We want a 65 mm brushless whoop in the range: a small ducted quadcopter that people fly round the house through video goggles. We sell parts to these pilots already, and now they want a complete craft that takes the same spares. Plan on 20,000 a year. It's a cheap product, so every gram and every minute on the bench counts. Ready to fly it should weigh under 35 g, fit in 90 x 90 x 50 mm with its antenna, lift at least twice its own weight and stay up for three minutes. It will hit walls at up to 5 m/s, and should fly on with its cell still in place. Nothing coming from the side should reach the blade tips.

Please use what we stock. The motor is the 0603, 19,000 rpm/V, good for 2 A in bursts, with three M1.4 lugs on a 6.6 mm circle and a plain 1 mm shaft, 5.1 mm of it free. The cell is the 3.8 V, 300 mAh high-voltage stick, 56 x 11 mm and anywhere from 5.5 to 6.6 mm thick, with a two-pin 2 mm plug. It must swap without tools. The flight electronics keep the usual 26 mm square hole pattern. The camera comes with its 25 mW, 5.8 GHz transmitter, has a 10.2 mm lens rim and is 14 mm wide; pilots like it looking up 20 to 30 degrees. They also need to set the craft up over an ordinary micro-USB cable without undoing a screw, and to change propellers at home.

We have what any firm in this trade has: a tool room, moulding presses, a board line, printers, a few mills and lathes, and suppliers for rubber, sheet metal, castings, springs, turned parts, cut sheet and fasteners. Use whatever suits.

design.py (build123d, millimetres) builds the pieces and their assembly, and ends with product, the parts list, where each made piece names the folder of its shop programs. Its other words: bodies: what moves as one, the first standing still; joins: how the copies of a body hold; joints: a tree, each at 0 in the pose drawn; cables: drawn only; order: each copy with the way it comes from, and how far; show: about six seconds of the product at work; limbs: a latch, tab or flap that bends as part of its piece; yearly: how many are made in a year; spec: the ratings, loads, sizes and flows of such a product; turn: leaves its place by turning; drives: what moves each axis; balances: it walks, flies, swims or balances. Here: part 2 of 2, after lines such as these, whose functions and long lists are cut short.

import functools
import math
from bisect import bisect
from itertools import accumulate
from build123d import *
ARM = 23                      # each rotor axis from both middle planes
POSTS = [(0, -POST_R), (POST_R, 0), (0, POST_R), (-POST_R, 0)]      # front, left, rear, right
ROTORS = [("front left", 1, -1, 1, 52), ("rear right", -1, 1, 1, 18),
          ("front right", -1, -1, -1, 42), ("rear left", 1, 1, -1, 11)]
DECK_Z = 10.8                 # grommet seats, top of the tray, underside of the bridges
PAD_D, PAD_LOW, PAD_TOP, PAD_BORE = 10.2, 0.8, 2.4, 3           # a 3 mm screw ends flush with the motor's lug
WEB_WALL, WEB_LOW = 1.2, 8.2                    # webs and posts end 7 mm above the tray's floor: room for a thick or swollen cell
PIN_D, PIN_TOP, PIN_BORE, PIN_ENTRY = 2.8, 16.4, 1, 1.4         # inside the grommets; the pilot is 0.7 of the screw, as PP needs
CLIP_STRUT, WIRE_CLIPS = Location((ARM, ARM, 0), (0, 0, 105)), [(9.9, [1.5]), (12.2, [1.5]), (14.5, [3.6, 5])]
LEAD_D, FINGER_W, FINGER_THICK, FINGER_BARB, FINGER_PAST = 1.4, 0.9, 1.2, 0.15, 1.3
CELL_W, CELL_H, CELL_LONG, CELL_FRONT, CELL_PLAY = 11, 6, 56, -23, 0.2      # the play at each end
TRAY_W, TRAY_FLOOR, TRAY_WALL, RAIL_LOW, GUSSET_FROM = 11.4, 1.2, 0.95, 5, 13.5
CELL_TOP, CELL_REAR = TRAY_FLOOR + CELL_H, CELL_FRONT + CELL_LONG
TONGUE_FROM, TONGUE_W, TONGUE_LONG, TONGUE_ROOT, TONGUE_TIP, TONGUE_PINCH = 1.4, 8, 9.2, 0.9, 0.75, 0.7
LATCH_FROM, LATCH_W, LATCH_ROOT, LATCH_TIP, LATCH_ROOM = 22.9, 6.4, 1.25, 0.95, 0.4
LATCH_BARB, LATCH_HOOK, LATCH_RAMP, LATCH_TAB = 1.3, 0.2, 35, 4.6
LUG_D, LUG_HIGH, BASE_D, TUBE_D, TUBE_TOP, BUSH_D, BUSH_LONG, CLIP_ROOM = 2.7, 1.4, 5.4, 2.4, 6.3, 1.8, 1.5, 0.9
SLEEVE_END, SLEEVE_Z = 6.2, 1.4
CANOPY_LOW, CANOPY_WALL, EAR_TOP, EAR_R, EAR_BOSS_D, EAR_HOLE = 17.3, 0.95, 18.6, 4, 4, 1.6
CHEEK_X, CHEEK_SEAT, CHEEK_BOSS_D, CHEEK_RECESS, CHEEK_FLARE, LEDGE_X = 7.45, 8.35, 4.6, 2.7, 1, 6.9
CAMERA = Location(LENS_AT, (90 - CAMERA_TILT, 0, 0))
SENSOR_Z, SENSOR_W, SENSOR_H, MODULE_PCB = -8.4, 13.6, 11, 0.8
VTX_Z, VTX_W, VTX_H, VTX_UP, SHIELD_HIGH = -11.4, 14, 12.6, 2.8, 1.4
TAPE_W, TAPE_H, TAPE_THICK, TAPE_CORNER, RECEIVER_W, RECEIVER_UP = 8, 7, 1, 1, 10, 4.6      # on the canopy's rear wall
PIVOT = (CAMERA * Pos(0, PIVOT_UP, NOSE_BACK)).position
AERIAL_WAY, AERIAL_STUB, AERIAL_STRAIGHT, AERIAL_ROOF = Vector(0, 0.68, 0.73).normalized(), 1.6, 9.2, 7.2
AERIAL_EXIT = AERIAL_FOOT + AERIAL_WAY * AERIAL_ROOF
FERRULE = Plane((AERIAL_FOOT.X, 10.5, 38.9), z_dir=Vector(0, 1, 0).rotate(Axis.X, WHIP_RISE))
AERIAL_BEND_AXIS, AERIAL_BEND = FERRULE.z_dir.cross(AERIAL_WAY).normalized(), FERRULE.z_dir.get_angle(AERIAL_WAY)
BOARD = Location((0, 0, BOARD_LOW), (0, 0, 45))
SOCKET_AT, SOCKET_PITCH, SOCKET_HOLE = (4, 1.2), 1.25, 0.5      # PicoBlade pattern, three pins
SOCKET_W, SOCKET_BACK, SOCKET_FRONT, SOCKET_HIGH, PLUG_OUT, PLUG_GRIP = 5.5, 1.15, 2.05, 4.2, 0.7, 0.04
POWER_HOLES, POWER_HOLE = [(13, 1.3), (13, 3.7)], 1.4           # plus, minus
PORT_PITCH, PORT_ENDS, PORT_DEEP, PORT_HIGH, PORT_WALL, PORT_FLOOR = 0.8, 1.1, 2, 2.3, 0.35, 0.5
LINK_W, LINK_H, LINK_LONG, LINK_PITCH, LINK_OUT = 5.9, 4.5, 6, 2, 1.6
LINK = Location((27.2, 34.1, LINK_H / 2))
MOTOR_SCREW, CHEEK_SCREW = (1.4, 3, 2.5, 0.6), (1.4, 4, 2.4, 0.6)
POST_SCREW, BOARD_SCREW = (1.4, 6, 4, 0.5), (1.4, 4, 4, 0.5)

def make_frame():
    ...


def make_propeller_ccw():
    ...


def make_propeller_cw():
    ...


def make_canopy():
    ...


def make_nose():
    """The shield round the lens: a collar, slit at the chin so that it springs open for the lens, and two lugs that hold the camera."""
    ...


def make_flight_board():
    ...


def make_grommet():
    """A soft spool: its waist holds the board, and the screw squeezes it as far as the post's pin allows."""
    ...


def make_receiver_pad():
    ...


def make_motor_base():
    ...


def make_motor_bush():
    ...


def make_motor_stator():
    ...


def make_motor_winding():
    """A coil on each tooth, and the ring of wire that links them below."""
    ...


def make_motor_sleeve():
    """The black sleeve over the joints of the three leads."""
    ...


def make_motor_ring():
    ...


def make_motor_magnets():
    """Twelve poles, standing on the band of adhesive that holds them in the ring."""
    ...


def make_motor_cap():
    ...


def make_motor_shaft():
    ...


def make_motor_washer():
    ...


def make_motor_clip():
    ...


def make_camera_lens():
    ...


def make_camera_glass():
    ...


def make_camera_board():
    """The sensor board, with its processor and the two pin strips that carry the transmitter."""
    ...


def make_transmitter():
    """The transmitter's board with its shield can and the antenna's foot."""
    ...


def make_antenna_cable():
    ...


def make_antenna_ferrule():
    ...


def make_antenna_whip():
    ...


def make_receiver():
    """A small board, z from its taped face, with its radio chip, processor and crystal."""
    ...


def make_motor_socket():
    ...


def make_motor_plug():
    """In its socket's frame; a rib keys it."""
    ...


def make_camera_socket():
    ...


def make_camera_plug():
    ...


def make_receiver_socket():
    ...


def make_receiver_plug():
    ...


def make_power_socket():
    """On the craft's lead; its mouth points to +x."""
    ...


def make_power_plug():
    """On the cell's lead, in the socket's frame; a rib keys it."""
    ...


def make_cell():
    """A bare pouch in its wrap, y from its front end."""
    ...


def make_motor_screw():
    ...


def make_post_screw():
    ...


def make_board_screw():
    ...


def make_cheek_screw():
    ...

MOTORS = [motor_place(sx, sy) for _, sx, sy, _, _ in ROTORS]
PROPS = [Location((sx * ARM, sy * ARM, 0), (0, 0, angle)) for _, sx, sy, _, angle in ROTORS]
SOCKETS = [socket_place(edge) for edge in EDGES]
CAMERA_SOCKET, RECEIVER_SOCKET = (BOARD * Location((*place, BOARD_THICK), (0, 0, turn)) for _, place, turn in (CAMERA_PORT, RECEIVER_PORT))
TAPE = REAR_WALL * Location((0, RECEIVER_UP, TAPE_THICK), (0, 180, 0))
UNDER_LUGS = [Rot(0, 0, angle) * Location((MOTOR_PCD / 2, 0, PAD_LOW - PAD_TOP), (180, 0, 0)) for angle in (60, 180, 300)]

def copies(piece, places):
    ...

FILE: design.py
if __name__ == "__main__":
    assembly = Compound(children=[
        Location() * make_frame(),  # Frame-1
        Location() * make_canopy(),  # Canopy-1
        CAMERA * make_nose(),  # Nose-1
        *copies(make_propeller_ccw(), PROPS[:2]),  # Propeller CCW
        *copies(make_propeller_cw(), PROPS[2:]),  # Propeller CW
        BOARD * make_flight_board(),  # Flight board-1
        *copies(make_grommet(), [Pos(x, y, DECK_Z) for x, y in POSTS]),  # Grommet
        TAPE * make_receiver_pad(),  # Receiver pad-1
        *copies(make_motor_base(), MOTORS),  # Motor base
        *copies(make_motor_bush(), [m * Pos(0, 0, z) for m in MOTORS for z in (CLIP_ROOM, TUBE_TOP - BUSH_LONG)]),  # Motor bush
        *copies(make_motor_stator(), MOTORS),  # Motor stator
        *copies(make_motor_winding(), MOTORS),  # Motor winding
        *copies(make_motor_sleeve(), MOTORS),  # Motor sleeve
        *copies(make_motor_ring(), MOTORS),  # Motor flux ring
        *copies(make_motor_magnets(), MOTORS),  # Motor magnets
        *copies(make_motor_cap(), MOTORS),  # Motor cap
        *copies(make_motor_shaft(), MOTORS),  # Motor shaft
        *copies(make_motor_washer(), MOTORS),  # Motor washer
        *copies(make_motor_clip(), MOTORS),  # Motor clip
        *copies(make_motor_socket(), SOCKETS),  # Motor socket
        *copies(make_motor_plug(), SOCKETS),  # Motor plug
        CAMERA_SOCKET * make_camera_socket(),  # Camera socket-1
        CAMERA_SOCKET * make_camera_plug(),  # Camera plug-1
        RECEIVER_SOCKET * make_receiver_socket(),  # Receiver socket-1
        RECEIVER_SOCKET * make_receiver_plug(),  # Receiver plug-1
        CAMERA * make_camera_lens(),  # Camera lens-1
        CAMERA * make_camera_glass(),  # Camera glass-1
        CAMERA * make_camera_board(),  # Camera board-1
        CAMERA * make_transmitter(),  # Video transmitter-1
        Location() * make_antenna_cable(),  # Antenna cable-1
        Location(FERRULE) * make_antenna_ferrule(),  # Antenna ferrule-1
        Location(FERRULE) * make_antenna_whip(),  # Antenna whip-1
        TAPE * make_receiver(),  # Receiver-1
        Pos(0, CELL_FRONT, TRAY_FLOOR) * make_cell(),  # Cell-1
        LINK * make_power_socket(),  # Power socket-1
        LINK * make_power_plug(),  # Power plug-1
        *copies(make_motor_screw(), [m * lug for m in MOTORS for lug in UNDER_LUGS]),  # Motor screw
        Pos(*POSTS[0], PIN_TOP) * make_board_screw(),  # Board screw-1
        *copies(make_post_screw(), [Pos(x, y, EAR_TOP) for x, y in POSTS[1:]]),  # Canopy screw
        *copies(make_cheek_screw(), [Location((side * CHEEK_SEAT, PIVOT.Y, PIVOT.Z), (0, side * 90, 0)) for side in (1, -1)]),  # Cheek screw
    ])


# ================================================================ Wiring
def at(place, x, y, z):
    return (place * Pos(x, y, z)).position


def wire(d, colour, points, first, last):
    """A wire through points, leaving along first and arriving along last."""
    points = [Vector(p) for p in points]
    ways = [Vector(first), *((b - a).normalized() + (c - b).normalized() for a, b, c in zip(points, points[1:], points[2:])), Vector(last)]
    return {"d": d, "finish": colour, "through": [["frame", [round(v, 2) for v in p], [round(v, 3) for v in w.normalized()]] for p, w in zip(points, ways)]}


def beside(points, by):
    """The same way, moved to its left in plan."""
    points = [Vector(p) for p in points]
    ways = [points[min(k + 1, len(points) - 1)] - points[max(k - 1, 0)] for k in range(len(points))]
    return [p + Vector(-w.Y, w.X).normalized() * by for p, w in zip(points, ways)]


UP, DOWN = (0, 0, 1), (0, 0, -1)
MOTOR_LEAD_WAY = [(18.2, 13, 6), (19.5, 9.1, 7.2), (18.3, 1.7, 3.4), (12.4, 2.6, 3.1)]        # rear left; the others mirror it
POWER_LEAD_WAY = [(8.9, 11.6, 8.6), (9.3, 15.4, 3.4), (9.4, 23, 1.8), (12.4, 30, 1.5)]       # beside the tray, then behind the motor
# The cell's red and black lead: the way to their clip, and radius and height of their turn to the plug
CELL_LEAD_WAYS = [([(2.4, 36.6, 3.8), (6, 37.8, 3.4), (13.4, 36.4, 3.4)], 5.4, 1.5), ([(0.8, 37.4, 4.5), (5.6, 39, 5), (13.4, 36.8, 5)], 4.8, 3.1)]
RECEIVER_AERIAL_WAY = [(0.8, 14.8, 30), (1.4, 18, 30.7), (3.2, 21, 29.4), (5.2, 21.4, 23), (5.8, 21.2, 15.2)]
# Loops under the canopy, so that it can lie beside the board while its two plugs go in
CAMERA_LEAD_WAY = [(4, 1.8, 25.2), (-1.8, 6, 27), (1, 10.2, 26.5), (6.6, 8.6, 24.6), (8.7, 2.8, 22.6)]
RECEIVER_LEAD_WAY = [(-6.4, 8.6, 21.5), (-8.8, 1.6, 21.6), (-5, -2.2, 21.4), (-0.8, 0, 21.6), (0, 5.2, 21.8)]


def motor_leads(k):
    _, sx, sy, _, _ = ROTORS[k]
    way = [(sx * x, sy * y, z) for x, y, z in MOTOR_LEAD_WAY]
    ends = sorted((at(SOCKETS[k], n * SOCKET_PITCH, 0.45, SOCKET_HIGH + PLUG_OUT) for n in (-1, 0, 1)), key=lambda p: abs(p.X))
    return [wire(0.6, "red rubber", [at(MOTORS[k], SLEEVE_END, n * sx * sy * 0.65, SLEEVE_Z), *beside(way, n * sx * sy * 0.8), end], (-sx, -sy, 0.3), UP)
            for n, end in zip((1, 0, -1), ends)]


def power_leads():
    """Red and black from the board through their clips to the socket, and from the cell through theirs to the plug."""
    along, (cell_clip, cell_heights) = Plane(LINK).x_dir, WIRE_CLIPS[-1]
    for k, (n, colour) in enumerate(((-1, "red rubber"), (1, "black rubber"))):
        (r, (z,)), (before, bend, high), pin = WIRE_CLIPS[k], CELL_LEAD_WAYS[k], n * LINK_PITCH / 2
        way = [*beside(POWER_LEAD_WAY, n * 0.8), at(CLIP_STRUT, r, 0, z)]
        yield wire(LEAD_D, colour, [at(BOARD, *POWER_HOLES[k], 0), *way, at(LINK, -LINK_LONG / 2, pin, 0)], (0.25, -0.05, -1), along)
        turn = [at(LINK * Pos(LINK_LONG / 2 + LINK_OUT, pin + bend) * Rot(0, 0, angle), bend, 0, (high - LINK_H / 2) * min(1, 1 + angle / 90)) for angle in (115, 65, 15, -35)]
        way = [*before, at(CLIP_STRUT, cell_clip, 0, cell_heights[k]), *turn]
        yield wire(LEAD_D, colour, [(-pin, CELL_REAR, TRAY_FLOOR + CELL_H / 2), *way, at(LINK, LINK_LONG / 2 + LINK_OUT, pin, 0)], (0, 1, 0), -along)


def signal_leads():
    for colour, n in zip(("red", "black", "yellow", "green"), (-1.5, -0.5, 0.5, 1.5)):
        way = [(x, y, z - n * 0.6) for x, y, z in CAMERA_LEAD_WAY]
        ends = at(CAMERA, VTX_W / 2 - 0.7, VTX_UP + 1 - n, VTX_Z - MODULE_PCB), at(CAMERA_SOCKET, n * PORT_PITCH, 0, PORT_HIGH + PLUG_OUT)
        yield wire(0.4, colour + " rubber", [ends[0], *way, ends[1]], (0, 1, -0.1), DOWN)
    for colour, n in zip(("red", "black", "white"), (-1, 0, 1)):
        ends = at(TAPE, 3.4, n - 2.6, -MODULE_PCB), at(RECEIVER_SOCKET, n * PORT_PITCH, 0, PORT_HIGH + PLUG_OUT)
        yield wire(0.4, colour + " rubber", [ends[0], *beside(RECEIVER_LEAD_WAY, -n * 0.7), ends[1]], (0, -1, 0), DOWN)
    yield wire(0.8, "black rubber", [at(TAPE, -0.7, RECEIVER_W / 2, -MODULE_PCB / 2), *RECEIVER_AERIAL_WAY], UP, (0.05, -0.1, -1))


# ================================================================ Product
MOTOR = "brushless outrunner motor 0603, 19000 KV, 1S, 2 A, shaft 1"
CAMERA_UNIT = "700 TVL camera with 25 mW 5.8 GHz video transmitter, 5 V 1.2 W"
AERIAL = "5.8 GHz coaxial whip antenna"
PROPELLERS = ["Propeller CCW-1", "Propeller CCW-2", "Propeller CW-1", "Propeller CW-2"]
TORQUE_PER_AMP, IDLE_AMPS = 0.0005, 0.25       # N m an ampere at 19,000 rpm/V; what friction and iron take
RPM = 33000                                    # at 2 A with these blades, for about 20 g of thrust; it hovers near 21,000


def fixed_parts(k):
    return [*(f"Motor {name}-{k + 1}" for name in ("base", "stator", "winding", "sleeve")), f"Motor bush-{2 * k + 1}", f"Motor bush-{2 * k + 2}"]


def turning_parts(k):
    return [f"Motor {name}-{k + 1}" for name in ("flux ring", "magnets", "cap", "shaft", "washer", "clip")]


def bought(name, material, finish, grams, **more):
    return {"bought": name, "material": material, "finish": finish, "grams": grams, **more}


def screw_entry(kind, sizes, pitch, finish, grams):
    d, long = sizes[:2]
    return bought(f"{kind}{d} x {long}", "steel", finish, grams, threads=[{"male": True, "d": d, "pitch": pitch, "from": [0, 0, 0], "to": [0, 0, -long]}])


def turns(*shares):
    return {f"{name} rotor": hand * share for (name, _, _, hand, _), share in zip(ROTORS, shares)}


product = {
    "name": "65 mm brushless whoop FPV quadcopter",
    "yearly": 20000,
    "pieces": {
        "Frame": {"folder": "frame", "material": "PP", "finish": "translucent white plastic"},
        "Canopy": {"folder": "canopy", "material": "ABS", "finish": "white plastic"},
        "Nose": {"folder": "nose", "material": "ABS", "finish": "white plastic"},
        "Propeller CCW": {"folder": "propeller_ccw", "material": "PA6", "finish": "#d8232f plastic"},
        "Propeller CW": {"folder": "propeller_cw", "material": "PA6", "finish": "#d8232f plastic"},
        "Flight board": {"folder": "flight_board", "material": "FR4", "finish": "black plastic"},
        "Grommet": {"folder": "grommet", "material": "silicone", "finish": "black rubber"},
        "Receiver pad": {"folder": "receiver_pad", "material": "foam", "finish": "dark grey foam"},
        "Motor base": bought(MOTOR, "aluminium", "#8e1622 anodised", 0.16, threads=[
            {"male": False, "d": MOTOR_SCREW[0], "pitch": 0.3, "from": list(at(lug, 0, 0, PAD_LOW - PAD_TOP)), "to": list(at(lug, 0, 0, PAD_LOW - PAD_TOP - LUG_HIGH))} for lug in UNDER_LUGS]),
        "Motor bush": bought(MOTOR, "brass", "brass", 0.02),
        "Motor stator": bought(MOTOR, "silicon steel", "#3d5a45 paint", 0.29),
        "Motor winding": bought(MOTOR, "enamelled copper", "copper", 0.27),
        "Motor sleeve": bought(MOTOR, "heat-shrink over the three leads", "black rubber", 0.12),
        "Motor flux ring": bought(MOTOR, "steel", "black paint", 0.28),
        "Motor magnets": bought(MOTOR, "neodymium", "nickel", 0.24),
        "Motor cap": bought(MOTOR, "aluminium", "#8e1622 anodised", 0.1),
        "Motor shaft": bought(MOTOR, "hardened stainless steel", "stainless steel", 0.08),
        "Motor washer": bought(MOTOR, "brass", "brass", 0.005),
        "Motor clip": bought(MOTOR, "spring steel", "blackened steel", 0.005),
        "Motor socket": bought("3-pin 1.25 mm board socket, PicoBlade pattern", "nylon and tinned brass", "#efe9d8 plastic", 0.07),
        "Motor plug": bought("3-pin 1.25 mm plug, PicoBlade pattern", "nylon and tinned bronze", "white plastic", 0.05),
        "Camera socket": bought("4-pin 0.8 mm board socket, JST SUR pattern", "nylon and tinned bronze", "#efe9d8 plastic", 0.03),
        "Camera plug": bought("4-pin 0.8 mm plug, JST SUR pattern", "nylon and tinned bronze", "white plastic", 0.02),
        "Receiver socket": bought("3-pin 0.8 mm board socket, JST SUR pattern", "nylon and tinned bronze", "#efe9d8 plastic", 0.025),
        "Receiver plug": bought("3-pin 0.8 mm plug, JST SUR pattern", "nylon and tinned bronze", "white plastic", 0.015),
        "Camera lens": bought(CAMERA_UNIT, "plastic barrel and holder", "black plastic", 1.1),
        "Camera glass": bought(CAMERA_UNIT, "glass", "#23283a plastic", 0.05),
        "Camera board": bought(CAMERA_UNIT, "circuit board", "black plastic", 0.7),
        "Video transmitter": bought(CAMERA_UNIT, "circuit board with shield can", "#1f3b2a plastic", 1.2),
        "Antenna cable": bought(AERIAL, "coaxial cable", "#b98f6e plastic", 0.15),
        "Antenna ferrule": bought(AERIAL, "braid under heat-shrink", "#cdb096 plastic", 0.03),
        "Antenna whip": bought(AERIAL, "silvered core in clear FEP", "#ece6dc plastic", 0.04),
        "Receiver": bought("2.4 GHz serial radio receiver, 5 V 0.2 W", "circuit board", "#1d3f78 plastic", 0.7),
        "Cell": bought("lithium polymer HV stick cell 1S, 3.8 V, 300 mAh, 30C, with lead", "foil pouch in a white wrap", "#e9e9e9 plastic", 7.7),
        "Power socket": bought("2-pin 2.0 mm battery socket, PH pattern, solid pins", "nylon and tinned brass", "#efe9d8 plastic", 0.15),
        "Power plug": bought("2-pin 2.0 mm battery plug, PH pattern", "nylon and tinned bronze", "#efe9d8 plastic", 0.12),
        "Motor screw": screw_entry("cross-head screw with locking patch M", MOTOR_SCREW, 0.3, "blackened steel", 0.05),
        "Board screw": screw_entry("wafer-head screw for plastics ", BOARD_SCREW, -0.5, "black paint", 0.08),
        "Canopy screw": screw_entry("wafer-head screw for plastics ", POST_SCREW, -0.5, "#6b675e paint", 0.1),
        "Cheek screw": screw_entry("pan-head screw for plastics ", CHEEK_SCREW, -0.5, "blackened steel", 0.06),
    },
    "bodies": {"frame": ["Frame-1"], **{f"{name} rotor": [*turning_parts(k), PROPELLERS[k]] for k, (name, *_) in enumerate(ROTORS)}},
    "joins": [
        *[[PROPELLERS[k], f"Motor shaft-{k + 1}", "press"] for k in range(4)],
        *[[f"Grommet-{k + 1}", "Flight board-1", "snap"] for k in range(4)],
        *[[f"Motor socket-{k + 1}", "Flight board-1", "solder"] for k in range(4)],
        *[[f"Motor plug-{k + 1}", f"Motor socket-{k + 1}", "press"] for k in range(4)],        # held by sprung contacts and a friction lock
        *[[f"{unit} socket-1", "Flight board-1", "solder"] for unit in ("Camera", "Receiver")],
        *[[f"{unit} plug-1", f"{unit} socket-1", "press"] for unit in ("Camera", "Receiver")],
        ["Camera lens-1", "Nose-1", "snap"],
        ["Antenna cable-1", "Video transmitter-1", "solder"],
        ["Receiver pad-1", "Canopy-1", "glue"],
        ["Receiver-1", "Receiver pad-1", "glue"],
        ["Cell-1", "Frame-1", "snap"],                  # between the tray's front wall and the latch
        ["Power plug-1", "Power socket-1", "press"],    # held by sprung contacts and a friction lock
    ],
    "joints": [{"name": f"{name} rotor", "type": "hinge", "on": "frame", "moves": f"{name} rotor", "at": [sx * ARM, sy * ARM, PAD_TOP], "axis": [0, 0, 1]}
               for name, sx, sy, _, _ in ROTORS],
    "limbs": [{"name": "tongue", "of": "Frame-1", "box": [[-TONGUE_W / 2 - 0.1, TONGUE_FROM - TONGUE_LONG - 0.1, CELL_TOP - 1], [TONGUE_W / 2 + 0.1, TONGUE_FROM - 0.3, DECK_Z]],
               "at": [0, TONGUE_FROM - 0.3, WEB_LOW + TONGUE_ROOT / 2], "axis": [-1, 0, 0], "range": [0, 8]},
              {"name": "latch", "of": "Frame-1", "box": [[-LATCH_W / 2 - 0.1, LATCH_FROM + 0.3, RAIL_LOW], [LATCH_W / 2 + 0.1, CELL_REAR + LATCH_TAB + 1, DECK_Z]],
               "at": [0, LATCH_FROM + 0.3, WEB_LOW + LATCH_ROOT / 2], "axis": [1, 0, 0], "range": [0, 9]}],
    "drives": [{"joint": f"{name} rotor", "by": [f"Motor stator-{k + 1}", f"Motor magnets-{k + 1}"],
                "rated": (1.4 - IDLE_AMPS) * TORQUE_PER_AMP, "peak": (2 - IDLE_AMPS) * TORQUE_PER_AMP, "speed": RPM * 6, "brake": False} for k, (name, *_) in enumerate(ROTORS)],
    "balances": True,
    # Rails
    #   VBAT  3.8 V (4.35 V full) from the cell, 4 A hovering and 8.5 A in bursts, by two 22 AWG leads and the 2.0 mm connector to the board's planes.
    #         There is no switch or fuse: the connector is the isolator, and the radio's arming switch or a lost signal stops all four drives.
    #         The cell is bare, as flight packs are, since a cut-off would drop the craft: the processor warns in the goggles at 3.5 V.
    #         The cell is charged off the craft. USB cannot charge it: that port is for set-up, through the tray with the cell slid out.
    #   5 V   from the board's step-up converter, or from USB on the bench, 0.45 A: camera, transmitter, receiver and the 3.3 V regulator.
    #   3.3 V from the 5 V rail, so that it holds while the cell sags to 2.5 V, 0.15 A: processor, gyro, overlay chip and the four motor processors.
    # Drives and sensors
    #   Each motor, 1 A hovering, 2 A in bursts and 4.2 A jammed on a full cell: three 30 AWG leads to its plug and socket (1 A lasting),
    #         on a bridge of three transistor pairs (5 A) with a processor of its own, which cuts a rotor that doesn't turn.
    #         The same leads carry the back EMF that stands for an encoder; braking is electrical.
    #   Current meter: a shunt in the cell's return, read by the processor.
    # Camera and transmitter, on a four-pin plug: red and black for 5 V.
    #   Receiver, on a three-pin plug: red and black for 5 V, white to the processor's serial input; its antenna leaves between the tail fins.
    #   Gyro and accelerometer: on the board, by SPI.
    "cables": [*(lead for k in range(4) for lead in motor_leads(k)), *power_leads(), *signal_leads()],
    "order": [
        {"put": ["Frame-1"]},
        *[step for k in range(4) for step in (
            {"put": [*fixed_parts(k), *turning_parts(k)], "from": [0, 0, 1], "travel": 20},
            {"put": [f"Motor screw-{3 * k + n}" for n in (1, 2, 3)], "from": [0, 0, -1], "travel": 6})],
        {"group": "board", "steps": [
            {"put": ["Flight board-1"]},
            {"put": [f"Motor socket-{k + 1}" for k in range(4)], "from": [0, 0, -1], "travel": 6},
            {"put": ["Camera socket-1", "Receiver socket-1"], "from": [0, 0, 1], "travel": 6},
            {"put": [f"Grommet-{k + 1}" for k in range(4)], "from": [0, 0, -1], "travel": 6}]},
        {"put": ["@board"], "from": [0, 0, 1], "travel": 15},
        {"put": ["Board screw-1"], "from": [0, 0, 1], "travel": 8},
        {"put": [f"Motor plug-{k + 1}" for k in range(4)], "from": [0, 0, -1], "travel": 14},
        {"group": "camera", "steps": [
            {"put": ["Nose-1"]},
            {"put": ["Camera lens-1", "Camera glass-1", "Camera board-1", "Video transmitter-1"], "from": list(-Plane(CAMERA).z_dir), "travel": 12}]},
        {"group": "head", "steps": [
            {"put": ["Canopy-1"]},
            {"put": ["Receiver pad-1"], "path": [[0, -4, 0], [0, 0, -14]]},
            {"put": ["Receiver-1"], "path": [[0, -4, 0], [0, 0, -14]]},
            # The antenna comes soldered to the transmitter. Its tip is fed out through the roof from inside, and the camera follows on the pliant coax
            {"put": ["Antenna cable-1", "Antenna ferrule-1", "Antenna whip-1"], "turn": {"at": list(AERIAL_EXIT), "axis": list(AERIAL_BEND_AXIS), "angle": AERIAL_BEND},
             "path": [list((AERIAL_EXIT - FERRULE.origin).rotate(Axis((0, 0, 0), AERIAL_BEND_AXIS), AERIAL_BEND)), list(AERIAL_WAY * -20), [0, 0, -16]]},
            {"put": ["@camera"], "from": [0, 0, -1], "travel": 20},
            {"put": ["Cheek screw-1"], "from": [1, 0, 0], "travel": 8},
            {"put": ["Cheek screw-2"], "from": [-1, 0, 0], "travel": 8}]},
        # Both plugs hang on the head's leads, and go in while it lies beside the board
        {"put": ["Camera plug-1", "Receiver plug-1"], "from": [0, 0, 1], "travel": 8},
        {"put": ["@head"], "from": [0, 0, 1], "travel": 15},
        {"put": [f"Canopy screw-{n}" for n in (1, 2, 3)], "from": [0, 0, 1], "travel": 20},
        {"put": PROPELLERS, "from": [0, 0, 1], "travel": 12},
        {"put": ["Cell-1"], "from": [0, 1, 0], "travel": 65},
        # Both halves of the connector hang on their leads, the socket from the board and the plug from the cell
        {"put": ["Power socket-1"], "from": list(Plane(LINK).x_dir), "travel": 16},
        {"put": ["Power plug-1"], "from": list(Plane(LINK).x_dir), "travel": 12},
    ],
    "show": [{"move": turns(360, 360, 360, 360), "seconds": 1.2},
             {"move": turns(1440, 1440, 1440, 1440), "seconds": 1.4, "steady": True},
             {"move": turns(2160, 2700, 2160, 2700), "seconds": 1.2, "steady": True},
             {"move": turns(3420, 3420, 2880, 3960), "seconds": 1.2, "steady": True},
             {"move": turns(4680, 4680, 3600, 4680), "seconds": 1.2, "steady": True}],
    "spec": {"size": [81, None, None], "grams": 29, "volts": 3.8},
}
